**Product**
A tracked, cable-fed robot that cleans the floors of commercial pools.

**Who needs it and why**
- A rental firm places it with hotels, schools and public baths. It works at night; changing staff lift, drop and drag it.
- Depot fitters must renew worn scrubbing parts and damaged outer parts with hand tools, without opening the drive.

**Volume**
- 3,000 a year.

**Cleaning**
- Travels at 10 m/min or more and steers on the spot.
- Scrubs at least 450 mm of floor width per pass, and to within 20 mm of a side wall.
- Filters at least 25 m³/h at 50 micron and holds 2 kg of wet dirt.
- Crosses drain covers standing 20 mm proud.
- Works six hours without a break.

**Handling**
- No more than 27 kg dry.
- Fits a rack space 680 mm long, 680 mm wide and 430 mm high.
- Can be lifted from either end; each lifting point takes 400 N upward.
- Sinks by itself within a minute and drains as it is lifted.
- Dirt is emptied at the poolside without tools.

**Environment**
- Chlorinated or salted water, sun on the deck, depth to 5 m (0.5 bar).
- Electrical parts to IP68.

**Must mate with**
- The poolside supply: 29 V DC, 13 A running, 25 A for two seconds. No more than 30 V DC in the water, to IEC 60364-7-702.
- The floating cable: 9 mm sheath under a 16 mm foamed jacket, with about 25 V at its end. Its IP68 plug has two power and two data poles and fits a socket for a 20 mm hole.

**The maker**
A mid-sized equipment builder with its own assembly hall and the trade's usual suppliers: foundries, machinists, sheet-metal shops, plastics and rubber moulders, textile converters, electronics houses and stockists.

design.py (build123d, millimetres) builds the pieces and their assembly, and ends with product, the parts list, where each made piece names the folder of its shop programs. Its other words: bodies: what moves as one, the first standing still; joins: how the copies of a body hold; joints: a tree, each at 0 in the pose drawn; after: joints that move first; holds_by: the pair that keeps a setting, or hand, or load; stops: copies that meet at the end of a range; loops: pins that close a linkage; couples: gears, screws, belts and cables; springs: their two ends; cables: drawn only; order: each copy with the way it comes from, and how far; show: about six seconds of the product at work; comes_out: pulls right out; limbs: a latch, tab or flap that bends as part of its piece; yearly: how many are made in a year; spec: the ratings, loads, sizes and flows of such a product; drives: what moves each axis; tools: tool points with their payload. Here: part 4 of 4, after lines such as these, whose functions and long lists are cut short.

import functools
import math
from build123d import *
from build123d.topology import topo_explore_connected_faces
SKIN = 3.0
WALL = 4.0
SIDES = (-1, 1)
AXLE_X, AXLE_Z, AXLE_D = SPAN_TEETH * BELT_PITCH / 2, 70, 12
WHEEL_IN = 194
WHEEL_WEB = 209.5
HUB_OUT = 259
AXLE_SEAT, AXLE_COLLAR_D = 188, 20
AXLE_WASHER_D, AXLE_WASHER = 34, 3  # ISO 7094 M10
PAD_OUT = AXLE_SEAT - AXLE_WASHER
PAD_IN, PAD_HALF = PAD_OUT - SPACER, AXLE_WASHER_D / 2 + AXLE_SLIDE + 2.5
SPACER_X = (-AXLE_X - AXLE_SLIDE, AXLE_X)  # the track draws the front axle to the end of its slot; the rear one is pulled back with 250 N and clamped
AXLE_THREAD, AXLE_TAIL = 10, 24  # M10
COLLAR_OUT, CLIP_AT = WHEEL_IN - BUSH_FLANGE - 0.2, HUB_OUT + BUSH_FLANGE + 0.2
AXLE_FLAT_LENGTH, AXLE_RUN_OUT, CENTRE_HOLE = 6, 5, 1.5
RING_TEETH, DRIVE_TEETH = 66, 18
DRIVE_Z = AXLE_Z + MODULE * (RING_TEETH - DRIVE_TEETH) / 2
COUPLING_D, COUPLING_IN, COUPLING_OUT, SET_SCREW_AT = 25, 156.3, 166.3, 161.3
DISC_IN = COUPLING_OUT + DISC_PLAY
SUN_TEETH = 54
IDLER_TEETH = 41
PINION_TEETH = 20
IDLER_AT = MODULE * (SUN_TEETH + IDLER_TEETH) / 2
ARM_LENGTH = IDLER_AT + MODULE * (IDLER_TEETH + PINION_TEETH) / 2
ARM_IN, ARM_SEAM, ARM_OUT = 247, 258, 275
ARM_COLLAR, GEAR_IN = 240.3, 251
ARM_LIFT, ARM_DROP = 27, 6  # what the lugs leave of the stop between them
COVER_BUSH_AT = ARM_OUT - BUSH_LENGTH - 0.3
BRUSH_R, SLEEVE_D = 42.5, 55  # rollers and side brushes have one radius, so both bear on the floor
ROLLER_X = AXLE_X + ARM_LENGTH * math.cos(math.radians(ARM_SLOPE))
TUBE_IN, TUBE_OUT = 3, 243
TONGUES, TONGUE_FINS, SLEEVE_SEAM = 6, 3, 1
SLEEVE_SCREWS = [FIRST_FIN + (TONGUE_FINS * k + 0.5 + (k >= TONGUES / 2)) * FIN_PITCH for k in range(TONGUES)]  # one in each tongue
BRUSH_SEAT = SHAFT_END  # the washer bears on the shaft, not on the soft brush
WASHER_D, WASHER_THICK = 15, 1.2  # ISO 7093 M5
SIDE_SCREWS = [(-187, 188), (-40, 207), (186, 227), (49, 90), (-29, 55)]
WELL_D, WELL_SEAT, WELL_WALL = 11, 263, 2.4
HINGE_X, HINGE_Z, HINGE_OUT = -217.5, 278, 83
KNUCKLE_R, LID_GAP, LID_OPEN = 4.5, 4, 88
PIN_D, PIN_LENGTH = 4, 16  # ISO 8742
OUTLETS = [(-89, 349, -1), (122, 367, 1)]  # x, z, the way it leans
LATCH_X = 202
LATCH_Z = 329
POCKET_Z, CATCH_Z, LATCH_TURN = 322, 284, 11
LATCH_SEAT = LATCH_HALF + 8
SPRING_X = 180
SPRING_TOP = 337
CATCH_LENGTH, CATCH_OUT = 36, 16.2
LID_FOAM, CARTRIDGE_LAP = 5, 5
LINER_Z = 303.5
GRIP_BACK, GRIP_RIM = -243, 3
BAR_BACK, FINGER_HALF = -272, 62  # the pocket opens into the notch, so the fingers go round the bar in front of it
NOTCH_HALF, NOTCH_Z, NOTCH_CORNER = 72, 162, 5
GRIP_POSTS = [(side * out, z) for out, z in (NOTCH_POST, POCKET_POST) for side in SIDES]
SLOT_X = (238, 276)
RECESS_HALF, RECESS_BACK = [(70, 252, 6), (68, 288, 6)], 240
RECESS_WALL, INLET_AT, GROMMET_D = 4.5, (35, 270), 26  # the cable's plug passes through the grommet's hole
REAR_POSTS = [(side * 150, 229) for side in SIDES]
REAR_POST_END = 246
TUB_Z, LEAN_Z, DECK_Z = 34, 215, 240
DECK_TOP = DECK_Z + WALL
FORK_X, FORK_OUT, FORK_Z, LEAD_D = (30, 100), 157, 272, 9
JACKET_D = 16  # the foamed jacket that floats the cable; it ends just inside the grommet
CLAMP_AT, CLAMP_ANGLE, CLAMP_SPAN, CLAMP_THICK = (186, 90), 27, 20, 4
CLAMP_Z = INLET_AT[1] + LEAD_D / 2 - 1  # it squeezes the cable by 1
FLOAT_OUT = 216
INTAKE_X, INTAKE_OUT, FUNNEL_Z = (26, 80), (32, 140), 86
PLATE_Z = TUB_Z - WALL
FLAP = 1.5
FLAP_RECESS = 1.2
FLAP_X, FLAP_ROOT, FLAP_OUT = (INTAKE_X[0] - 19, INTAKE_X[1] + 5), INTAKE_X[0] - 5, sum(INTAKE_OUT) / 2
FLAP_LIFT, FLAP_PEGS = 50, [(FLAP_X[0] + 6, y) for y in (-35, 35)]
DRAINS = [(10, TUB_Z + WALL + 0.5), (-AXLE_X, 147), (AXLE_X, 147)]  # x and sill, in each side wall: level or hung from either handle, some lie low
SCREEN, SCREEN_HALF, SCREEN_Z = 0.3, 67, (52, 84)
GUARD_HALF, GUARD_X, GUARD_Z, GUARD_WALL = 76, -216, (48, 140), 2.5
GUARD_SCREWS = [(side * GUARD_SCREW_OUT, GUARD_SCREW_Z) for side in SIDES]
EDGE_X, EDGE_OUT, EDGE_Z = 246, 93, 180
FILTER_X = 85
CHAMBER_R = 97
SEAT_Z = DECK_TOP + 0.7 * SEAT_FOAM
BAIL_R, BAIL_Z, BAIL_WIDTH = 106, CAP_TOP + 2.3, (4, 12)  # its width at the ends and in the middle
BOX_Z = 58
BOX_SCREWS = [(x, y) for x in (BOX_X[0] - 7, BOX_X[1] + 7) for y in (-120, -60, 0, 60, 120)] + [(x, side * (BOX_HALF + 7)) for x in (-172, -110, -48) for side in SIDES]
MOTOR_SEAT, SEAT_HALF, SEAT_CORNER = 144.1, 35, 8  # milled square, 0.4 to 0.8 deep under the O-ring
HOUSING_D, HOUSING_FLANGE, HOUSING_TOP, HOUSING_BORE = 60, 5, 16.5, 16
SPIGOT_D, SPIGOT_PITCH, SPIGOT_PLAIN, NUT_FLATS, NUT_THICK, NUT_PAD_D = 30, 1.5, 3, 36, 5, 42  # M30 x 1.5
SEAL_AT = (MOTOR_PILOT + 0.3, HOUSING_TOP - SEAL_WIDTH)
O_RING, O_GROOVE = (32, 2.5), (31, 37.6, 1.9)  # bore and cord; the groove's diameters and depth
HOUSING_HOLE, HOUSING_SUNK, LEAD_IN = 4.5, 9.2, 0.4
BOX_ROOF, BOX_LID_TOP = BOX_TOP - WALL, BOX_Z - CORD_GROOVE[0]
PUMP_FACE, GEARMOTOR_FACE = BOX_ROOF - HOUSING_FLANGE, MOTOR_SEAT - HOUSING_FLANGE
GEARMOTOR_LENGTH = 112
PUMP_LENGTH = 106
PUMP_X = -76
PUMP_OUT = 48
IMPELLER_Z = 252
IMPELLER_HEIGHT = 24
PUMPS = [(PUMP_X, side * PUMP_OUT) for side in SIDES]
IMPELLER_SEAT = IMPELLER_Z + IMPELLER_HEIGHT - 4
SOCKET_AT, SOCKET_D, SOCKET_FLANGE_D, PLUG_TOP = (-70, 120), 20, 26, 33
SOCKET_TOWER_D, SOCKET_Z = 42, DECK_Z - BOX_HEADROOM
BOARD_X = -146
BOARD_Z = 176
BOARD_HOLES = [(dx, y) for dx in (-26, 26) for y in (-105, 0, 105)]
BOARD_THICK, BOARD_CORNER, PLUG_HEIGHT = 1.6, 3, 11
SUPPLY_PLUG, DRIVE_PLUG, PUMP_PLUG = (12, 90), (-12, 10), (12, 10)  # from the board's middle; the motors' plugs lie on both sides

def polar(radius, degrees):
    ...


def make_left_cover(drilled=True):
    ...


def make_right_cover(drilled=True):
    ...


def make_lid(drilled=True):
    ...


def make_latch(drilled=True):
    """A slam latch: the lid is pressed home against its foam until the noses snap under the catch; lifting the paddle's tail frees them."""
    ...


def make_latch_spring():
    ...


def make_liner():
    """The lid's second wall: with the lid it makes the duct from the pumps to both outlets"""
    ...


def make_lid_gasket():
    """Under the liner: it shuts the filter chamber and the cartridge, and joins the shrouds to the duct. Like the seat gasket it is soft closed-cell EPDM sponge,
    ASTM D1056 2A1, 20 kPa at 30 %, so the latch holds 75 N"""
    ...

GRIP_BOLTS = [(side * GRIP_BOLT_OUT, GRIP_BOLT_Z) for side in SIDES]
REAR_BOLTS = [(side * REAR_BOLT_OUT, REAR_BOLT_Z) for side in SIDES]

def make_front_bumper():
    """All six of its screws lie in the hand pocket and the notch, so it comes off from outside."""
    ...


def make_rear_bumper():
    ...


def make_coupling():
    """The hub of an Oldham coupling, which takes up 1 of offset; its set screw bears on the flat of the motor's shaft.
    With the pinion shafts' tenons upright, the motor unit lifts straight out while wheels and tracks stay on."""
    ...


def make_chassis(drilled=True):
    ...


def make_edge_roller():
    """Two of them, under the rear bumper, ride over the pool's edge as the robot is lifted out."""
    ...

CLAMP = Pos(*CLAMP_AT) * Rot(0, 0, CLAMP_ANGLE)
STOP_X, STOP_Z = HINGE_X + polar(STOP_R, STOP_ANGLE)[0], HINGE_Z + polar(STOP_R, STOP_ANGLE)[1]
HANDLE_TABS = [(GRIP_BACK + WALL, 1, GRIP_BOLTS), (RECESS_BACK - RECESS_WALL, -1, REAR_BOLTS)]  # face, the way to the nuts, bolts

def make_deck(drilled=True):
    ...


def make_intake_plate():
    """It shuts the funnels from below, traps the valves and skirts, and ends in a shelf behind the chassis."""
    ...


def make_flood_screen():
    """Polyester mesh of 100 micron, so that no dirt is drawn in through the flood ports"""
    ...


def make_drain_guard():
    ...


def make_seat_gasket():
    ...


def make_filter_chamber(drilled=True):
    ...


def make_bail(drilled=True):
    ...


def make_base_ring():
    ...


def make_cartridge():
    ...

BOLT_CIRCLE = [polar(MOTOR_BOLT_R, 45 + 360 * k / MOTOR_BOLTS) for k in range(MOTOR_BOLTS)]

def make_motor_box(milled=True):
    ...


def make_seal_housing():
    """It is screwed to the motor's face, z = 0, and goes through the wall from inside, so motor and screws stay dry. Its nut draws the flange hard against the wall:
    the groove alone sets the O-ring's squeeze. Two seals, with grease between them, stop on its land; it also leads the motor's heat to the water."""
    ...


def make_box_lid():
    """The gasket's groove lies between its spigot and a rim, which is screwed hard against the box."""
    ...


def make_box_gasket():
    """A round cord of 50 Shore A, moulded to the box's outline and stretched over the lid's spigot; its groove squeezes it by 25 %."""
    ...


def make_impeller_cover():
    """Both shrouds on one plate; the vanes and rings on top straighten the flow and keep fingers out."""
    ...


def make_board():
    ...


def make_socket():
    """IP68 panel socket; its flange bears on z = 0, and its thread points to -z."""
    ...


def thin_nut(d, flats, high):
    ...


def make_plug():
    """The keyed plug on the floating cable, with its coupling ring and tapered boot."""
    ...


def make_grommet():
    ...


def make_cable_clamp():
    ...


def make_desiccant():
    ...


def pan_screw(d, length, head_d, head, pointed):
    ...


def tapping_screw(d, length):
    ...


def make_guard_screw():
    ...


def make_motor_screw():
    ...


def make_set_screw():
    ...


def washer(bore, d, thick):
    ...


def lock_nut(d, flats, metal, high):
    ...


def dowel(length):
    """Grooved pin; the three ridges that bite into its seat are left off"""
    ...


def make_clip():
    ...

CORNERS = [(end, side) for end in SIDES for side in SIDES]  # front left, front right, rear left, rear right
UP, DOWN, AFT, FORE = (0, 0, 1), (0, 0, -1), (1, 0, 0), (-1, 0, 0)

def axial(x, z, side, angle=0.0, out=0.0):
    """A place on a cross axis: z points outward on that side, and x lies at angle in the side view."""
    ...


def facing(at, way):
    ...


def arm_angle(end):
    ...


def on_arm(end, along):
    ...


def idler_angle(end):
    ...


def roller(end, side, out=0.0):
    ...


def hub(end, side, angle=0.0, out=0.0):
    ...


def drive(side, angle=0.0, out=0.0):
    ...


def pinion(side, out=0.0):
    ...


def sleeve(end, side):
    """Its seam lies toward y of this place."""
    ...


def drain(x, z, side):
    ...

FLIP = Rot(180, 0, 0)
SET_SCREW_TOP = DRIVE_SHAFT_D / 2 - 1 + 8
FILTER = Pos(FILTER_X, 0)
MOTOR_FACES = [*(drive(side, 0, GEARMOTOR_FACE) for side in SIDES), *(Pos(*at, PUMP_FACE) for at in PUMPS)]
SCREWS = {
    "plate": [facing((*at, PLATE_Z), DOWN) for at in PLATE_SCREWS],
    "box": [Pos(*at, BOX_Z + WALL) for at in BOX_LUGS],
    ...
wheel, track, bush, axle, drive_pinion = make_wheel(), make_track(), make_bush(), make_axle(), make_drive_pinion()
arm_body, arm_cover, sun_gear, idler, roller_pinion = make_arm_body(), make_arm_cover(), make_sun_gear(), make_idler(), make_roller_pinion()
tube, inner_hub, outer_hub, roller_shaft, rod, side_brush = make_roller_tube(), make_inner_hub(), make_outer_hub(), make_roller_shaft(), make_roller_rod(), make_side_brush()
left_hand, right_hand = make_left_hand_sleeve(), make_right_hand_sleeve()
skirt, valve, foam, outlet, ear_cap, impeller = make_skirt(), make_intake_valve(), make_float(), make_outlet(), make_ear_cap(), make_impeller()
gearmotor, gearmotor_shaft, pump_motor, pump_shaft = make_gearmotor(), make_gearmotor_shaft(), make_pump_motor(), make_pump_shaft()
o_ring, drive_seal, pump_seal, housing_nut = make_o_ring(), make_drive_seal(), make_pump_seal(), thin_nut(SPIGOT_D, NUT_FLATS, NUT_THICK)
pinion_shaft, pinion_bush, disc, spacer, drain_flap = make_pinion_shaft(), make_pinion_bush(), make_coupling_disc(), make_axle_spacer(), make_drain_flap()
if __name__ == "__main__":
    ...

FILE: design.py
    seal_housing, coupling, edge_roller, set_screw, guard_screw = make_seal_housing(), make_coupling(), make_edge_roller(), make_set_screw(), make_guard_screw()
    screw, board_screw, handle_screw = tapping_screw(4.2, 16), tapping_screw(2.9, 9.5), tapping_screw(4.8, 25)
    cover_screw, rear_screw, box_screw, sleeve_screw = tapping_screw(4.8, 80), tapping_screw(4.8, 50), tapping_screw(4.2, 19), tapping_screw(3.5, 9.5)
    motor_screw, impeller_screw = make_motor_screw(), pan_screw(4, 12, 8, 3.1, False)
    brush_screw, m5_screw, m5_washer, m5_nut = pan_screw(5, 10, 9.5, 3.7, False), pan_screw(5, 20, 9.5, 3.7, False), washer(5.3, WASHER_D, WASHER_THICK), lock_nut(5, 8, 4.7, 6.2)
    axle_washer, axle_nut, clip, pin = washer(11, AXLE_WASHER_D, AXLE_WASHER), lock_nut(10, 16, 8.4, 11.4), make_clip(), dowel(PIN_LENGTH)
    assembly = Compound(children=[
        Location() * make_chassis(),  # Chassis-1
        Location() * make_deck(),  # Deck-1
        Location() * make_left_cover(True),  # Left cover-1
        Location() * make_right_cover(),  # Right cover-1
        Location() * make_front_bumper(),  # Front bumper-1
        Location() * make_rear_bumper(),  # Rear bumper-1
        Location() * make_intake_plate(),  # Intake plate-1
        *[Pos(0, side * FLAP_OUT, TUB_Z - FLAP_RECESS) * valve for side in SIDES],  # Intake valve
        *[Rot(0, 0, 90 - 90 * side) * skirt for side in SIDES],  # Skirt
        *[drain(*at, side) * drain_flap for side in SIDES for at in DRAINS],  # Drain flap
        Plane((GUARD_X + GUARD_WALL, 0, sum(SCREEN_Z) / 2), (0, 1, 0), AFT).location * make_flood_screen(),  # Flood screen-1
        Location() * make_drain_guard(),  # Drain guard-1
        *[axial(EDGE_X, EDGE_Z, side, 0, EDGE_OUT) * edge_roller for side in SIDES],  # Edge roller
        *[Pos(0, side * FLOAT_OUT) * foam for side in SIDES],  # Float
        Location() * make_lid(),  # Lid-1
        Location() * make_liner(),  # Lid liner-1
        Pos(0, 0, LINER_Z - LID_FOAM) * make_lid_gasket(),  # Lid gasket-1
        *[Location((x, 0, z), (0, 0, 90 - 90 * way)) * outlet for x, z, way in OUTLETS],  # Outlet
        Location() * make_latch(),  # Latch-1
        Pos(SPRING_X, 0, POCKET_Z) * make_latch_spring(),  # Latch spring-1
        axial(LATCH_X, CATCH_Z, 1, 0, -CATCH_LENGTH / 2) * dowel(CATCH_LENGTH),  # Catch-1
        *[axial(HINGE_X, HINGE_Z, side, 0, HINGE_OUT - PIN_LENGTH / 2) * pin for side in SIDES],  # Pin
        *[axial(LATCH_X, LATCH_Z, side, 0, LATCH_SEAT + 4 - PIN_LENGTH) * pin for side in SIDES],  # Pin
        *[facing((FILTER_X + way * (BAIL_R + 2.2), 0, BAIL_Z), (-way, 0, 0)) * pin for way in SIDES],  # Pin
        *[axial(STOP_X, STOP_Z, side, 0, HINGE_OUT - PIN_LENGTH / 2) * pin for side in SIDES],  # Pin
        *[axial(EDGE_X, EDGE_Z, side, 0, EDGE_OUT - PIN_LENGTH / 2) * pin for side in SIDES],  # Pin
        FILTER * make_filter_chamber(),  # Filter chamber-1
        FILTER * make_base_ring(),  # Base ring-1
        FILTER * make_cartridge(),  # Cartridge-1
        *[FILTER * Rot(0, 0, 90 - 90 * side) * ear_cap for side in SIDES],  # Ear cap
        FILTER * Pos(0, 0, BAIL_Z) * make_bail(),  # Bail-1
        FILTER * Pos(0, 0, DECK_TOP) * make_seat_gasket(),  # Seat gasket-1
        Location() * make_motor_box(),  # Motor box-1
        Location() * make_box_lid(),  # Box lid-1
        Pos(0, 0, (BOX_LID_TOP + BOX_Z) / 2) * make_box_gasket(),  # Box gasket-1
        Pos(BOARD_X, 0, BOARD_Z + BOARD_THICK) * FLIP * make_board(),  # Control board-1
        Pos(0, 0, BOX_LID_TOP) * make_desiccant(),  # Desiccant-1
        *[drive(side, 0, GEARMOTOR_FACE) * gearmotor for side in SIDES],  # Gearmotor
        *[pinion(side, GEARMOTOR_FACE) * gearmotor_shaft for side in SIDES],  # Gearmotor shaft
        *[face * seal_housing for face in MOTOR_FACES],  # Seal housing
        *[face * Pos(0, 0, z) * drive_seal for face in MOTOR_FACES[:2] for z in SEAL_AT],  # Drive seal
        *[face * Pos(0, 0, HOUSING_FLANGE - O_GROOVE[2] / 2) * o_ring for face in MOTOR_FACES],  # O-ring
        *[face * Pos(0, 0, HOUSING_FLANGE + WALL) * housing_nut for face in MOTOR_FACES],  # Housing nut
        *[Pos(*at, PUMP_FACE) * pump_motor for at in PUMPS],  # Pump motor
        *[Pos(*at, PUMP_FACE) * pump_shaft for at in PUMPS],  # Pump shaft
        *[face * Pos(0, 0, z) * pump_seal for face in MOTOR_FACES[2:] for z in SEAL_AT],  # Pump seal
        *[Pos(*at) * impeller for at in PUMPS],  # Impeller
        Location() * make_impeller_cover(),  # Impeller cover-1
        Pos(*SOCKET_AT, SOCKET_Z) * make_socket(),  # Socket-1
        facing((*SOCKET_AT, SOCKET_Z - WALL), DOWN) * thin_nut(SOCKET_D, 24, 4),  # Socket nut-1
        Pos(*SOCKET_AT, SOCKET_Z) * make_plug(),  # Plug-1
        facing((RECESS_BACK, *INLET_AT), FORE) * make_grommet(),  # Grommet-1
        CLAMP * Pos(0, 0, CLAMP_Z) * make_cable_clamp(),  # Cable clamp-1
        *[pinion(side) * drive_pinion for side in SIDES],  # Drive pinion
        *[pinion(side) * pinion_shaft for side in SIDES],  # Pinion shaft
        *[pinion(side, COLLAR_OUT) * FLIP * pinion_bush for side in SIDES],  # Pinion bush
        *[pinion(side) * coupling for side in SIDES],  # Coupling
        *[pinion(side, DISC_IN) * disc for side in SIDES],  # Coupling disc
        *[pinion(side) * facing((0, SET_SCREW_TOP, SET_SCREW_AT), (0, 1, 0)) * set_screw for side in SIDES],  # Set screw
        *[axial(0, AXLE_Z, side) * track for side in SIDES],  # Track
        *[hub(end, side, 45 - 45 * end) * axle for end, side in CORNERS],  # Axle
        *[hub(end, side, 0, out) * axle_washer for out in (PAD_OUT, PAD_IN - AXLE_WASHER) for end, side in CORNERS],  # Axle washer
        *[axial(x, AXLE_Z, side, 0, PAD_IN) * spacer for x in SPACER_X for side in SIDES],  # Axle spacer
        *[hub(end, side, 0, PAD_IN - AXLE_WASHER) * FLIP * axle_nut for end, side in CORNERS],  # Axle nut
        *[hub(end, side) * wheel for end, side in CORNERS],  # Wheel
        *[hub(end, side) * sun_gear for end, side in CORNERS],  # Sun gear
        *[hub(end, side, 0, CLIP_AT + 0.025) * clip for end, side in CORNERS],  # Clip
        *[hub(end, side, 0, WHEEL_IN) * bush for end, side in CORNERS],  # Bush
        *[hub(end, side, 0, HUB_OUT) * FLIP * bush for end, side in CORNERS],  # Bush
        *[hub(end, side, 0, COVER_BUSH_AT) * bush for end, side in CORNERS],  # Bush
        *[roller(end, side, ARM_COLLAR) * bush for end, side in CORNERS],  # Bush
        *[hub(end, side, arm_angle(end)) * arm_body for end, side in CORNERS],  # Arm body
        *[hub(end, side, arm_angle(end)) * arm_cover for end, side in CORNERS],  # Arm cover
        *[axial(*on_arm(end, IDLER_AT), side, idler_angle(end)) * idler for end, side in CORNERS],  # Idler
        *[roller(end, side) * roller_pinion for end, side in CORNERS],  # Roller pinion
        *[roller(end, side) * roller_shaft for end, side in CORNERS],  # Roller shaft
        *[sleeve(end, side) * tube for end, side in CORNERS],  # Roller tube
        *[roller(end, side) * outer_hub for end, side in CORNERS],  # Outer hub

        *[roller(end, side, TUBE_IN + TUBE_OUT) * FLIP * inner_hub for end, side in CORNERS],  # Inner hub
        *[sleeve(end, -end) * left_hand for end in SIDES],  # Left-hand sleeve
        *[sleeve(end, end) * right_hand for end in SIDES],  # Right-hand sleeve
        *[sleeve(end, side) * facing((0, SLEEVE_D / 2, z), (0, 1, 0)) * sleeve_screw for end, side in CORNERS for z in SLEEVE_SCREWS],  # Sleeve screw
        *[roller(end, 1) * rod for end in SIDES],  # Roller rod
        *[roller(end, side) * side_brush for end, side in CORNERS],  # Side brush
        *[roller(end, side, BRUSH_SEAT) * m5_washer for end, side in CORNERS],  # Washer
        *[facing((RECESS_BACK, *at), AFT) * m5_washer for at in REAR_BOLTS],  # Washer
        *[facing((GRIP_BACK, *at), FORE) * m5_washer for at in GRIP_POSTS + GRIP_BOLTS],  # Washer
        *[roller(end, side, BRUSH_SEAT + WASHER_THICK) * brush_screw for end, side in CORNERS],  # Brush screw
        *[facing((GRIP_BACK - WASHER_THICK, *at), FORE) * handle_screw for at in GRIP_POSTS],  # Handle screw
        *[facing((GRIP_BACK - WASHER_THICK, *at), FORE) * m5_screw for at in GRIP_BOLTS],  # M5 screw
        *[facing((RECESS_BACK + WASHER_THICK, *at), AFT) * m5_screw for at in REAR_BOLTS],  # M5 screw
        *[Plane((face + way * WALL, *at), UP, (way, 0, 0)).location * m5_nut for face, way, bolts in HANDLE_TABS for at in bolts],  # M5 nut
        *[face * Pos(*at, HOUSING_FLANGE - HOUSING_SUNK / 2 + 4.48) * motor_screw for face in MOTOR_FACES for at in BOLT_CIRCLE],  # Motor screw
        *[Pos(*at, IMPELLER_Z + IMPELLER_HEIGHT) * impeller_screw for at in PUMPS],  # Impeller screw
        *[facing((GUARD_X, *at), FORE) * guard_screw for at in GUARD_SCREWS],  # Guard screw
        *[facing((BOARD_X + dx, y, BOARD_Z), DOWN) * board_screw for dx, y in BOARD_HOLES],  # Board screw
        *[axial(*at, side, 0, WELL_SEAT) * cover_screw for side in SIDES for at in SIDE_SCREWS],  # Cover screw
        *[facing((*at, BOX_LID_TOP - WALL), DOWN) * box_screw for at in BOX_SCREWS],  # Box screw
        *[facing((REAR_POST_END + SKIN, y, z), AFT) * rear_screw for y, z in REAR_POSTS],  # Rear screw
        *[place * screw for places in SCREWS.values() for place in places],  # Screw
    ])


# ---------------------------------------------------------------- the product

ORANGE, BLACK, WHITE, LIME = "#e08c12 plastic", "#1c1c1e plastic", "white plastic", "#c3cf3a plastic"
STAINLESS = "stainless steel 316"
CORNER_NAMES = ["front left", "front right", "rear left", "rear right"]
SIDE_NAMES = ["left", "right"]
WHEEL_JOINTS = ["left track", "right track", "rear left wheel", "rear right wheel"]
SLEEVES = ["Right-hand sleeve-1", "Left-hand sleeve-1", "Left-hand sleeve-2", "Right-hand sleeve-2"]
SEALS = [[f"{name} seal-{n}", f"{name} seal-{n + 1}"] for name in ("Drive", "Pump") for n in (1, 3)]
MOTORS = [[f"{motor}-{n}", f"{shaft}-{n}"] for motor, shaft in (("Gearmotor", "Gearmotor shaft"), ("Pump motor", "Pump shaft")) for n in (1, 2)]
TRACK_RATIO = RING_TEETH / DRIVE_TEETH
FLAPS = [f"Drain flap-{k + 1}" for k in range(2 * len(DRAINS))]
VALVES_OPEN = {f"{name} valve": FLAP_LIFT for name in SIDE_NAMES}


def made(name, material, finish, **more):
    return {name: {"folder": name.lower().replace(" ", "_").replace("-", "_"), "material": material, "finish": finish, **more}}


def copies(name, first, last=None):
    return [f"{name}-{k}" for k in range(first, (last or first) + 1)]


def screws(group):
    before = sum(len(SCREWS[g]) for g in list(SCREWS)[:list(SCREWS).index(group)])
    return copies("Screw", before + 1, before + len(SCREWS[group]))


def sleeve_screws(k):
    return copies("Sleeve screw", TONGUES * k + 1, TONGUES * (k + 1))


def put(names, way=None, travel=0, **more):
    names = [names] if isinstance(names, str) else names
    return {"put": names, **({"from": list(way), "travel": travel} if way else {}), **more}


def tapped(d, pitch, at, start, end, male=False):
    return {"male": male, "d": d, "pitch": pitch, "from": [*at, start], "to": [*at, end]}


def hinge(name, on, moves, at, axis=(0, 1, 0), **more):
    return {"name": name, "type": "hinge", "on": on, "moves": moves, "at": list(at), "axis": list(axis), **more}


def cable(d, finish, *points):
    return {"d": d, "finish": finish, "through": [["frame", list(at), list(way)] for at, way in points]}


def plug(at, side=1):
    return BOARD_X + at[0], side * at[1], BOARD_Z - PLUG_HEIGHT


def outward(side):
    return 0, side, 0


def corner_bodies(k):
    n, name = k + 1, CORNER_NAMES[k]
    return {f"{name} wheel": [f"Wheel-{n}", f"Sun gear-{n}", f"Bush-{n}", f"Bush-{n + 4}"],
            f"{name} arm": [f"Arm body-{n}", f"Arm cover-{n}", f"Bush-{n + 8}", f"Bush-{n + 12}", *screws(CORNERS[k])],
            f"{name} idler": [f"Idler-{n}"],
            f"{name} roller": [f"Roller tube-{n}", SLEEVES[k], f"Outer hub-{n}", f"Inner hub-{n}", f"Roller shaft-{n}", f"Roller pinion-{n}", f"Side brush-{n}",
                               f"Washer-{n}", f"Brush screw-{n}", *sleeve_screws(k), *([f"Roller rod-{k // 2 + 1}"] if k % 2 == 0 else [])]}


def corner_joints(k):
    (end, side), name = CORNERS[k], CORNER_NAMES[k]
    spot = lambda along, out: (on_arm(end, along)[0], side * out, on_arm(end, along)[1])
    return [hinge(WHEEL_JOINTS[k], "frame", f"{name} wheel", spot(0, WHEEL_WEB)),
            hinge(f"{name} arm", "frame", f"{name} arm", spot(0, ARM_SEAM), (0, -end, 0), range=[-ARM_DROP, ARM_LIFT], holds_by="load"),
            hinge(f"{name} idler", f"{name} arm", f"{name} idler", spot(IDLER_AT, GEAR_IN + 4)),
            hinge(f"{name} roller", f"{name} arm", f"{name} roller", spot(ARM_LENGTH, ARM_IN))]


def corner_couples(k):
    """The idler is a planet: it follows the wheel's angle less the arm's."""
    n, name = k + 1, CORNER_NAMES[k]
    return [{"follows": f"{name} idler", "drive": WHEEL_JOINTS[k], "ratio": -SUN_TEETH / IDLER_TEETH, "between": [f"Idler-{n}", f"Sun gear-{n}"]},
            {"follows": f"{name} roller", "drive": f"{name} idler", "ratio": -IDLER_TEETH / PINION_TEETH, "between": [f"Roller pinion-{n}", f"Idler-{n}"]}]


def corner_joins(k):
    n = k + 1
    return [[f"Bush-{n}", f"Wheel-{n}", "press"], [f"Bush-{n + 4}", f"Wheel-{n}", "press"], [f"Bush-{n + 8}", f"Arm cover-{n}", "press"], [f"Bush-{n + 12}", f"Arm body-{n}", "press"],
            [f"Outer hub-{n}", f"Roller tube-{n}", "glue"], [f"Inner hub-{n}", f"Roller tube-{n}", "glue"],
            [f"Outer hub-{n}", f"Roller shaft-{n}", "overmould"]]


def axle_steps(k):
    n, side = k + 1, CORNERS[k][1]
    inside = [[0, -side * 18, 0], [0, 0, 200]]
    return [put(f"Axle spacer-{n}", outward(side), 110), {"group": f"axle {n}", "steps": [put(f"Axle-{n}"), put(f"Axle washer-{n}", outward(-side), 30)]}, put(f"@axle {n}", outward(side), 110),
            put(f"Axle washer-{n + 4}", path=inside), put(f"Axle nut-{n}", path=inside)]


def track_steps(k):
    """Both wheels are laid in the track and go onto their axles together; then the rear axle is pulled back in its slot."""
    side, wheels = SIDES[k], (k + 1, k + 3)
    steps = [{"group": f"wheel {n}", "steps": [put(f"Wheel-{n}"), put(f"Bush-{n}", outward(-side), 20)]} for n in wheels]
    steps += [put(f"@wheel {k + 1}"), put(f"Track-{k + 1}", in_place="wound"), put(f"@wheel {k + 3}", path=[[-30, 0, 0], [0, side * 70, 0]])]
    return [{"group": f"track {k + 1}", "steps": steps}, put(f"@track {k + 1}", outward(side), 100)]


def roller_steps(k):
    n, side = k + 1, CORNERS[k][1]
    seam = [round(v, 4) for v in Plane(sleeve(*CORNERS[k])).y_dir]
    return {"group": f"roller {n}", "steps": [put(f"Roller tube-{n}"), put(f"Inner hub-{n}", outward(-side), 60),
                                              {"group": f"hub {n}", "steps": [put(f"Roller shaft-{n}"), put(f"Outer hub-{n}", outward(-side), 50)]}, put(f"@hub {n}", outward(side), 60),
                                              put(SLEEVES[k], in_place="opened"), put(sleeve_screws(k), seam, 30)]}


def arm_steps(k):
    n, (end, side) = k + 1, CORNERS[k]
    way = outward(side)
    return [{"group": f"arm {n}", "steps": [put(f"Arm body-{n}"), put(f"Bush-{n + 12}", outward(-side), 20)]}, put(f"@arm {n}", way, 60),
            put(f"Sun gear-{n}", way, 50), put(f"Bush-{n + 4}", way, 50), put(f"Clip-{n}", FORE, 20), put(f"Roller pinion-{n}", way, 50), put(f"Idler-{n}", way, 50),
            {"group": f"arm cover {n}", "steps": [put(f"Arm cover-{n}"), put(f"Bush-{n + 8}", outward(-side), 30)]}, put(f"@arm cover {n}", way, 40),
            put(screws(CORNERS[k]), way, 40), put(f"Side brush-{n}", way, 40), put(f"Washer-{n}", way, 20), put(f"Brush screw-{n}", way, 30)]


def motor_steps(k):
    """Motor and seal housing are put together on the bench, and go into the box as one."""
    n, way = k + 1, outward(SIDES[k]) if k < 2 else UP
    back = [-v for v in way]
    housing = [put(f"Seal housing-{n}"), put(SEALS[k][0], back, 20), put(SEALS[k][1], way, 20), put(f"O-ring-{n}", way, 20)]
    unit = [put(MOTORS[k]), {"group": f"housing {n}", "steps": housing}, put(f"@housing {n}", way, 100), put(copies("Motor screw", 4 * k + 1, 4 * k + 4), way, 100)]
    path = [[30 * v for v in back], [0, 0, -100]] if k < 2 else [[0, 0, -230]]
    return [{"group": f"motor {n}", "steps": unit}, put(f"@motor {n}", path=path), put(f"Housing nut-{n}", way, 100)]


MOTOR_UNIT = [put("Motor box-1"), put("Socket-1", UP, 30), put("Socket nut-1", DOWN, 200), put("Control board-1", DOWN, 150), put(copies("Board screw", 1, 6), DOWN, 150),
              *(step for k in range(4) for step in motor_steps(k)),
              *(step for n, side in enumerate(SIDES, 1) for step in (put(f"Coupling-{n}", outward(side), 30), put(f"Set screw-{n}", UP, 20), put(f"Coupling disc-{n}", outward(side), 20))),
              {"group": "box lid", "steps": [put("Box lid-1"), put("Desiccant-1", UP, 20), put("Box gasket-1", UP, 20)]}, put("@box lid", DOWN, 30), put(copies("Box screw", 1, len(BOX_SCREWS)), DOWN, 30)]
FILTER_STEPS = [put("Filter chamber-1"), put("Base ring-1", DOWN, 30), put(screws("base"), DOWN, 30), put(copies("Ear cap", 1, 2), UP, 40), put(screws("cap"), UP, 50),
                put("Bail-1", UP, 30), put("Pin-5", FORE, 30), put("Pin-6", AFT, 30), put("Cartridge-1", UP, 220)]
LID_STEPS = [put("Lid-1"), put(copies("Outlet", 1, 2), UP, 70), put("Latch spring-1", UP, 70), put("Latch-1", path=[[0, 0, 22], [30, 0, 0], [0, 0, 90]]),
             put("Pin-3", outward(-1), 130), put("Pin-4", outward(1), 130), put("Lid liner-1", DOWN, 100), put(screws("liner"), DOWN, 70), put("Lid gasket-1", DOWN, 40)]

# Supply: 29 V DC from the supply on the caddy, 13 A, and 25 A for two seconds; its off button cuts all drives. The floating cable has 2 x 4 mm2 and a data pair in a sheath,
# under a foamed jacket, and about 25 V at its end. The jacket passes Grommet-1; the sheath goes on under Cable clamp-1, which takes its pull, and ends in Plug-1.
#   29 V, 12.7 A running and 22.5 A at most: Plug-1, Socket-1, three contacts of J1 for each pole, fuse F1; the data pair runs with it, past TVS array D5, to the line transceiver
#   3.3 V, 0.1 A: from the board's step-down converter, for processor, gyroscope, transceiver, shunt amplifiers and Hall sensors
#   gearmotors, 1.25 A each: bridges U4 and U5, J2 and J3, with their Hall leads; the bridges' limit of 1.5 A spares the gears; there are no brakes
#   pump motors, 4.8 A each: Q1 and Q2 with shunts and freewheel diodes, two contacts of J4 and J5 for each pole; U10 and U11 amplify the shunts' drop,
#   and at 9.7 A comparator U9 ends each pulse through the timer's break input
CABLES = [
    cable(LEAD_D, "blue rubber", ((*SOCKET_AT, SOCKET_Z + PLUG_TOP), UP), ((-44, 139, 302), (0.83, 0.56, 0)), *(((x, FORK_OUT, FORK_Z + 0.2), AFT) for x in FORK_X),
          ((154, 139, 271), (0.72, -0.69, 0)), ((*CLAMP_AT, INLET_AT[1]), (*polar(1, CLAMP_ANGLE - 90), 0)), ((206, 51, INLET_AT[1]), (0.48, -0.88, 0)),
          *(((x, *INLET_AT), AFT) for x in (RECESS_BACK - RECESS_WALL - 2, RECESS_BACK + 2))),
    cable(JACKET_D, "blue rubber", *(((x, *INLET_AT), AFT) for x in (RECESS_BACK - RECESS_WALL - 6, RECESS_BACK + 2))),
    cable(6, "black rubber", ((*SOCKET_AT, SOCKET_Z - 8), DOWN), ((*SOCKET_AT, 165), DOWN), ((-100, 104, 140), (-0.93, -0.37, 0)), (plug(SUPPLY_PLUG), UP)),
    *(cable(4, "grey rubber", (plug(DRIVE_PLUG, side), DOWN), ((-152, side * 10, DRIVE_Z + 22), DOWN), ((-AXLE_X, side * (GEARMOTOR_FACE - GEARMOTOR_LENGTH), DRIVE_Z), outward(side))) for side in SIDES),
    *(cable(5, "red rubber", (plug(PUMP_PLUG, side), DOWN), ((-126, side * 12, 94), DOWN), ((-99, side * 19, 66), (0.97, side * 0.24, 0)), ((PUMP_X, side * (PUMP_OUT - 23), PUMP_FACE - PUMP_LENGTH), UP)) for side in SIDES),
]

product = {
    "name": "Tracked pool floor cleaner",
    "yearly": 3000,
    "pieces": {
        **made("Chassis", "ABS", ORANGE), **made("Deck", "ABS", BLACK), **made("Left cover", "ASA", ORANGE), **made("Right cover", "ASA", ORANGE),
        **made("Front bumper", "PP", BLACK), **made("Rear bumper", "PP", BLACK), **made("Intake plate", "ABS", ORANGE), **made("Intake valve", "silicone", WHITE),
        **made("Skirt", "TPE", LIME), **made("Drain flap", "silicone", BLACK), **made("Drain guard", "ABS", ORANGE), **made("Float", "foam", BLACK),
        **made("Edge roller", "TPU", "clear"),
        **made("Lid", "ASA", ORANGE), **made("Lid liner", "ABS", BLACK), **made("Lid gasket", "foam", BLACK), **made("Outlet", "ABS", BLACK),
        **made("Latch", "acetal (POM)", BLACK), **made("Latch spring", STAINLESS, "stainless steel"),
        **made("Filter chamber", "PC", "clear"), **made("Base ring", "PP", "dark grey plastic"), **made("Ear cap", "ABS", BLACK), **made("Bail", "PC", "clear"),
        **made("Seat gasket", "foam", BLACK), **made("Motor box", "PP-GF30", BLACK), **made("Box lid", "PP-GF30", BLACK),
        **made("Box gasket", "rubber EPDM", "black rubber"), **made("Flood screen", "fabric", BLACK), **made("Control board", "FR4", "green"),
        **made("Impeller", "PP-GF30", "#e8d9a8 plastic"), **made("Impeller cover", "ABS", BLACK), **made("Drive pinion", "acetal (POM)", WHITE),
        **made("Seal housing", STAINLESS, "stainless steel", threads=[tapped(SPIGOT_D, SPIGOT_PITCH, (0, 0), HOUSING_TOP, HOUSING_FLANGE + SPIGOT_PLAIN, True)]),
        **made("Coupling", STAINLESS, "stainless steel"), **made("Pinion shaft", STAINLESS, "stainless steel"), **made("Pinion bush", "acetal (POM)", WHITE),
        **made("Axle spacer", STAINLESS, "stainless steel"), **made("Axle", STAINLESS, "stainless steel", threads=[tapped(AXLE_THREAD, 1.5, (0, 0), AXLE_SEAT - AXLE_TAIL, AXLE_SEAT - AXLE_RUN_OUT, True)]),
        **made("Wheel", "acetal (POM)", BLACK), **made("Sun gear", "acetal (POM)", WHITE), **made("Bush", "acetal (POM)", WHITE),
        **made("Arm body", "ABS", ORANGE), **made("Arm cover", "ASA", ORANGE), **made("Idler", "acetal (POM)", WHITE), **made("Roller pinion", "acetal (POM)", BLACK),
        **made("Roller shaft", STAINLESS, "stainless steel"), **made("Roller tube", "PVC", "dark grey plastic"), **made("Inner hub", "PVC", BLACK), **made("Outer hub", "PVC", BLACK),
        **made("Left-hand sleeve", "TPE", BLACK), **made("Right-hand sleeve", "TPE", BLACK), **made("Roller rod", STAINLESS, "stainless steel"), **made("Side brush", "TPE", BLACK),
        "Track": {"bought": "endless PU timing belt 390 H 150, aramid cords, K6 guide, 4 mm backing", "finish": LIME, "inside": "#d8d8d4 plastic", "material": "TPU", "grams": 340},
        "Coupling disc": {"bought": "acetal torque disc for Oldham couplings, size 25, 4 N m", "finish": BLACK, "material": "acetal (POM)", "grams": 6},
        "Cartridge": {"bought": "pleated polyester filter cartridge 150 x 185, 50 micron", "finish": WHITE, "material": "polyester", "grams": 550},
        "Gearmotor": {"bought": "geared DC motor 24 V 30 W, 30:1, 104 rpm, with Hall encoder and hard-chromed shaft", "finish": "aluminium", "material": "steel", "grams": 1550, "threads": [tapped(4, 0.7, at, 0, -8) for at in BOLT_CIRCLE]},
        "Gearmotor shaft": {"bought": "geared DC motor 24 V 30 W, 30:1, 104 rpm, with Hall encoder and hard-chromed shaft", "finish": "stainless steel", "material": STAINLESS, "grams": 28},
        "Pump motor": {"bought": "DC motor 24 V 90 W, 2800 rpm, with long hard-chromed shaft", "finish": "zinc steel", "material": "steel", "grams": 1500, "threads": [tapped(4, 0.7, at, 0, -8) for at in BOLT_CIRCLE]},
        "Pump shaft": {"bought": "DC motor 24 V 90 W, 2800 rpm, with long hard-chromed shaft", "finish": "stainless steel", "material": STAINLESS, "grams": 36,
                       "threads": [tapped(4, 0.7, (0, 0), IMPELLER_SEAT - PUMP_FACE, IMPELLER_SEAT - PUMP_FACE - 11)]},
        "Drive seal": {"bought": "pressure shaft seal 10 x 22 x 6, 2.5 bar at 3000 rpm", "finish": "black rubber", "material": "rubber FKM", "grams": 4},
        "Pump seal": {"bought": "pressure shaft seal 8 x 22 x 6, 2.5 bar at 3000 rpm", "finish": "black rubber", "material": "rubber FKM", "grams": 4},
        "O-ring": {"bought": "ORING 32x2.5", "finish": "black rubber", "material": "rubber EPDM"},
        "Housing nut": {"bought": "lock nut M30 x 1.5, 36 across flats, A4", "finish": "stainless steel", "material": STAINLESS, "grams": 16, "threads": [tapped(SPIGOT_D, SPIGOT_PITCH, (0, 0), 0, NUT_THICK)]},
        "Axle washer": {"bought": "extra large washer ISO 7094 M10, A4", "finish": "stainless steel", "material": STAINLESS, "grams": 19},
        "Cable clamp": {"bought": "cord grip bar, holes 20 apart, for 9 mm cable", "finish": WHITE, "material": "PA6", "grams": 1},
        "Socket": {"bought": "IP68 panel socket M20, 2 + 2 poles, 25 A, with its seal", "finish": "grey plastic", "material": "PA6", "grams": 16, "threads": [tapped(SOCKET_D, 1.5, (0, 0), 0, -12, True)]},
        "Socket nut": {"bought": "lock nut M20 x 1.5", "finish": "grey plastic", "material": "PA6", "grams": 2, "threads": [tapped(SOCKET_D, 1.5, (0, 0), 0, 4)]},
        "Plug": {"bought": "IP68 cable plug, 2 + 2 poles, 25 A, moulded onto the floating cable", "finish": WHITE, "material": "PA6", "grams": 24},
        "Grommet": {"bought": "split grommet 26 / 16", "finish": "black rubber", "material": "rubber EPDM", "grams": 7},
        "Desiccant": {"bought": "silica gel sachet 20 g", "finish": "#c49a6c paint", "material": "fabric", "grams": 20},
        "Guard screw": {"bought": "countersunk screw for plastics 4 x 12, A4", "finish": "stainless steel", "material": STAINLESS, "grams": 1, "threads": [tapped(4, -1.8, (0, 0), -2, -12, True)]},
        "Pin": {"bought": "grooved pin ISO 8742 4 x 16, A4", "finish": "stainless steel", "material": STAINLESS, "grams": 1.6},
        "Catch": {"bought": "grooved pin ISO 8745 4 x 36, A4", "finish": "stainless steel", "material": STAINLESS, "grams": 3.6},
        "Washer": {"bought": "large washer ISO 7093 M5, A4, black", "finish": "blackened steel", "material": STAINLESS, "grams": 1.5},
        "Handle screw": {"bought": "TAPPING 4.8x25", "finish": "blackened steel", "material": STAINLESS},
        "Sleeve screw": {"bought": "TAPPING 3.5x9.5", "finish": "blackened steel", "material": STAINLESS},
        "M5 screw": {"bought": "ISO7045 M5x20", "finish": "blackened steel", "material": STAINLESS},
        "Brush screw": {"bought": "ISO7045 M5x10", "finish": "blackened steel", "material": STAINLESS},  # brush, motor, impeller and set screws have a locking patch
        **{name: {"bought": size, "finish": "stainless steel", "material": STAINLESS} for name, size in {
            "Screw": "TAPPING 4.2x16", "Board screw": "TAPPING 2.9x9.5", "Cover screw": "TAPPING 4.8x80", "Box screw": "TAPPING 4.2x19", "Rear screw": "TAPPING 4.8x50",
            "Motor screw": "ISO10642 M4x12", "Impeller screw": "ISO7045 M4x12", "Set screw": "ISO4026 M5x8",
            "M5 nut": "ISO7040 M5", "Axle nut": "ISO7040 M10", "Clip": "DIN6799 9"}.items()},
    },
    "bodies": {
        "frame": ["Chassis-1"],
        "lid": ["Lid-1", "Lid liner-1", "Lid gasket-1", "Outlet-1", "Outlet-2", "Latch spring-1", "Pin-3", "Pin-4", *screws("liner")],
        "latch": ["Latch-1"],
        "filter": ["Filter chamber-1", "Base ring-1", "Cartridge-1", "Ear cap-1", "Ear cap-2", "Pin-5", "Pin-6", *screws("cap"), *screws("base")],
        "bail": ["Bail-1"],
        **{f"{name} edge roller": [f"Edge roller-{k + 1}", f"Pin-{k + 9}"] for k, name in enumerate(SIDE_NAMES)},
        **{f"{name} pinion": [f"{piece}-{k + 1}" for piece in ("Gearmotor shaft", "Coupling", "Set screw", "Coupling disc", "Pinion shaft", "Drive pinion")] for k, name in enumerate(SIDE_NAMES)},
        **{f"{name} impeller": [f"Pump shaft-{k + 1}", f"Impeller-{k + 1}", f"Impeller screw-{k + 1}"] for k, name in enumerate(SIDE_NAMES)},
        **{name: members for k in range(4) for name, members in corner_bodies(k).items()},
    },
    "joins": [*(join for k in range(4) for join in corner_joins(k)),
              *([seal, f"Seal housing-{k + 1}", "press"] for k, pair in enumerate(SEALS) for seal in pair),
              *([bush, "Chassis-1", "press"] for bush in copies("Pinion bush", 1, 2)), *([flap, "Chassis-1", "snap"] for flap in FLAPS), ["Flood screen-1", "Drain guard-1", "glue"],
              *([pin, owner, "press"] for n, owner in ((1, "Deck-1"), (3, "Lid-1"), (5, "Filter chamber-1"), (7, "Deck-1")) for pin in copies("Pin", n, n + 1)),
              ["Pin-9", "Edge roller-1", "press"], ["Pin-10", "Edge roller-2", "press"],
              ["Catch-1", "Deck-1", "press"], ["Outlet-1", "Lid-1", "glue"], ["Outlet-2", "Lid-1", "glue"], ["Lid gasket-1", "Lid liner-1", "glue"],
              ["Seat gasket-1", "Deck-1", "glue"], ["Desiccant-1", "Box lid-1", "press"], ["Float-1", "Deck-1", "press"], ["Float-2", "Deck-1", "press"], ["Cartridge-1", "Base ring-1", "rests"],
              ["Plug-1", "Socket-1", "press"]],  # the plug is held by its screwed coupling ring
    "joints": [
        *(joint for k in range(4) for joint in corner_joints(k)),
        *(hinge(f"{name} pinion", "frame", f"{name} pinion", (-AXLE_X, side * MOTOR_SEAT, DRIVE_Z)) for name, side in zip(SIDE_NAMES, SIDES)),
        *(hinge(f"{name} pump", "frame", f"{name} impeller", (*at, PUMP_FACE), UP) for name, at in zip(SIDE_NAMES, PUMPS)),
        *(hinge(f"{name} edge roller", "frame", f"{name} edge roller", (EDGE_X, side * EDGE_OUT, EDGE_Z)) for name, side in zip(SIDE_NAMES, SIDES)),
        hinge("latch", "lid", "latch", (LATCH_X, 0, LATCH_Z), (0, -1, 0), range=[0, LATCH_TURN]),
        hinge("lid", "frame", "lid", (HINGE_X, 0, HINGE_Z), (0, -1, 0), range=[0, LID_OPEN], after={"latch": LATCH_TURN}, holds_by="hand"),
        {"name": "filter", "type": "slide", "on": "frame", "moves": "filter", "at": [FILTER_X, 0, SEAT_Z], "axis": UP, "range": [0, 270], "after": {"latch": LATCH_TURN, "lid": LID_OPEN}, "comes_out": True, "holds_by": "hand"},
        hinge("bail", "filter", "bail", (FILTER_X, 0, BAIL_Z), AFT, range=[0, 180], after={"latch": LATCH_TURN, "lid": LID_OPEN}, holds_by="hand"),
    ],
    "couples": [
        *({"follows": f"{name} pinion", "drive": f"{name} track", "ratio": TRACK_RATIO, "between": [f"Drive pinion-{k + 1}", f"Wheel-{k + 1}"]} for k, name in enumerate(SIDE_NAMES)),
        *({"follows": f"rear {name} wheel", "drive": f"{name} track", "between": [f"Wheel-{k + 3}", f"Wheel-{k + 1}"], "belt": f"Track-{k + 1}"} for k, name in enumerate(SIDE_NAMES)),
        *(couple for k in range(4) for couple in corner_couples(k)),
    ],
    "loops": [{"between": [f"{name} left roller", f"{name} right roller"], "at": [end * ROLLER_X, 30, BRUSH_R], "axis": [0, 1, 0]} for name, end in (("front", -1), ("rear", 1))],
    "stops": [*({"joint": f"{name} arm", "at": at, "between": [f"Arm cover-{k + 1}", f"{SIDE_NAMES[k % 2].title()} cover-1"]} for k, name in enumerate(CORNER_NAMES) for at in (-ARM_DROP, ARM_LIFT)),
              {"joint": "latch", "at": 0, "between": ["Latch-1", "Lid-1"]}, {"joint": "latch", "at": LATCH_TURN, "between": ["Latch-1", "Lid-1"]},
              {"joint": "lid", "at": 0, "between": ["Lid gasket-1", "Filter chamber-1"]}, *({"joint": "lid", "at": LID_OPEN, "between": ["Lid-1", pin]} for pin in copies("Pin", 7, 8)),
              {"joint": "filter", "at": 0, "between": ["Filter chamber-1", "Seat gasket-1"]},
              {"joint": "bail", "at": 0, "between": ["Bail-1", "Ear cap-2"]}, {"joint": "bail", "at": 180, "between": ["Bail-1", "Ear cap-1"]}],
    "limbs": [{"name": f"{name} valve", "of": f"Intake valve-{k + 1}", "box": [[FLAP_ROOT, -60, -1], [FLAP_X[1] + 2, 60, 3]], "at": [FLAP_ROOT, SIDES[k] * FLAP_OUT, TUB_Z - FLAP_RECESS + FLAP],
               "axis": [0, -1, 0], "range": [0, FLAP_LIFT]} for k, name in enumerate(SIDE_NAMES)],
    "springs": [{"copy": "Latch spring-1", "from": ["lid", [SPRING_X, 0, POCKET_Z]], "to": ["latch", [SPRING_X, 0, SPRING_TOP]]}],
    "drives": [*({"joint": f"{name} track", "by": [f"Gearmotor-{k + 1}", f"Gearmotor shaft-{k + 1}"], "rated": 5, "peak": 6, "speed": 170, "brake": False} for k, name in enumerate(SIDE_NAMES)),
               *({"joint": f"{name} pump", "by": [f"Pump motor-{k + 1}", f"Pump shaft-{k + 1}"], "rated": 0.3, "peak": 0.6, "speed": 16800, "brake": False} for k, name in enumerate(SIDE_NAMES))],
    "tools": [{"on": "Filter chamber-1", "at": [FILTER_X, 0, 150], "payload_kg": 2}],
    "cables": CABLES,
    "order": [
        put("Chassis-1"), put(copies("Intake valve", 1, 2), DOWN, 20), put(copies("Skirt", 1, 2), DOWN, 40), put("Intake plate-1", DOWN, 50), put(screws("plate"), DOWN, 50),
        put(FLAPS[:len(DRAINS)], outward(-1), 90), put(FLAPS[len(DRAINS):], outward(1), 90),
        {"group": "guard", "steps": [put("Drain guard-1"), put("Flood screen-1", AFT, 10)]}, put("@guard", FORE, 70), put(copies("Guard screw", 1, 2), FORE, 70),
        put(copies("Edge roller", 1, 2), AFT, 30), put("Pin-9", outward(-1), 30), put("Pin-10", outward(1), 30),
        *(step for k in range(4) for step in axle_steps(k)),
        {"group": "motor unit", "steps": MOTOR_UNIT}, put("@motor unit", UP, 310), put(screws("box"), UP, 300),
        *(put(f"{piece}-{n}", outward(side), 130) for n, side in enumerate(SIDES, 1) for piece in ("Pinion bush", "Pinion shaft", "Drive pinion")),
        *track_steps(0), *track_steps(1),
        {"group": "deck", "steps": [put("Deck-1"), put("Pin-7", outward(-1), 30), put("Pin-8", outward(1), 30), put("Catch-1", outward(1), 40)]},
        put("@deck", UP, 90), put(screws("deck"), UP, 110), put(copies("M5 nut", 1, 4), UP, 100),
        put("Front bumper-1", FORE, 90), put(copies("Washer", 7, 12), FORE, 70), put(copies("Handle screw", 1, 4) + copies("M5 screw", 1, 2), FORE, 90),
        put("Rear bumper-1", AFT, 90), put(copies("Rear screw", 1, 2), AFT, 110), put(copies("Washer", 5, 6), AFT, 80), put(copies("M5 screw", 3, 4), AFT, 90),
        put(copies("Impeller", 1, 2), UP, 100), put(copies("Impeller screw", 1, 2), UP, 100), put("Impeller cover-1", UP, 110), put(screws("shroud"), UP, 110),
        put("Plug-1", UP, 110), put("Grommet-1", AFT, 80), put("Cable clamp-1", UP, 80), put(screws("clamp"), UP, 80),
        *(step for n, way in ((1, FORE), (3, AFT)) for step in (
            {"group": f"rollers {n}", "steps": [roller_steps(n - 1), roller_steps(n), put(f"@roller {n}"), put(f"Roller rod-{n // 2 + 1}", outward(1), 230), put(f"@roller {n + 1}", outward(1), 230)]},
            put(f"@rollers {n}", way, 100), *arm_steps(n - 1), *arm_steps(n))),
        put("Seat gasket-1", UP, 110), {"group": "filter", "steps": FILTER_STEPS}, put("@filter", UP, 270), put(copies("Float", 1, 2), UP, 110),
        {"group": "lid", "steps": LID_STEPS}, put("@lid", path=[[6, 0, 0], [0, 0, 100]]), put("Pin-1", outward(-1), 220), put("Pin-2", outward(1), 220),
        *(step for k, side in enumerate(SIDES) for step in (put(f"{SIDE_NAMES[k].title()} cover-1", outward(side), 310), put(copies("Cover screw", 5 * k + 1, 5 * k + 5), outward(side), 130))),
        put(screws("top"), UP, 150),
    ],
    "show": [{"move": {"left track": -360, "right track": -360, "left pump": 3600, "right pump": 3600, **VALVES_OPEN}, "seconds": 2.2, "steady": True},
             {"move": {"left track": -180, "right track": -540, "left pump": 5400, "right pump": 5400, "front left arm": 20}, "seconds": 1.2},
             {"move": {"front left arm": 0, "left valve": 0, "right valve": 0, "latch": LATCH_TURN}, "seconds": 0.5}, {"move": {"lid": LID_OPEN}, "seconds": 1},
             {"move": {"bail": 90}, "seconds": 0.4}, {"move": {"filter": 180}, "seconds": 1}],
    "spec": {"size": [606, 594, 382], "grams": 24000, "volts": 29, "watts": 320,
             "ip": 68,  # of the motor unit and its plugs; all else is flooded
             "loads": [{"on": "Front bumper-1", "newtons": 400, "way": UP, "at": [BAR_BACK - 14, 0, NOTCH_Z + 1]},  # on each handle, lifted out with the water still in it
                       {"on": "Rear bumper-1", "newtons": 400, "way": UP, "at": [SLOT_X[1] + 8, 0, RECESS_HALF[1][1]]},
                       {"in": "Motor box-1", "bar": 0.5}],  # it presses from outside, at a depth of 5 m
             "flows": [{"of": "water", "bar": 0.05, "in": [sum(INTAKE_X) / 2, FLAP_OUT, PLATE_Z + 1], "out": [FILTER_X + CHAMBER_R - 12, 0, 200], "open": VALVES_OPEN, "bore": 14},  # to the cartridge
                       {"of": "water", "bar": 0.05, "in": [FILTER_X, 0, 200], "out": [OUTLETS[1][0], 0, OUTLETS[1][1] - 8], "bore": 6}]},  # from it, through the pumps
}
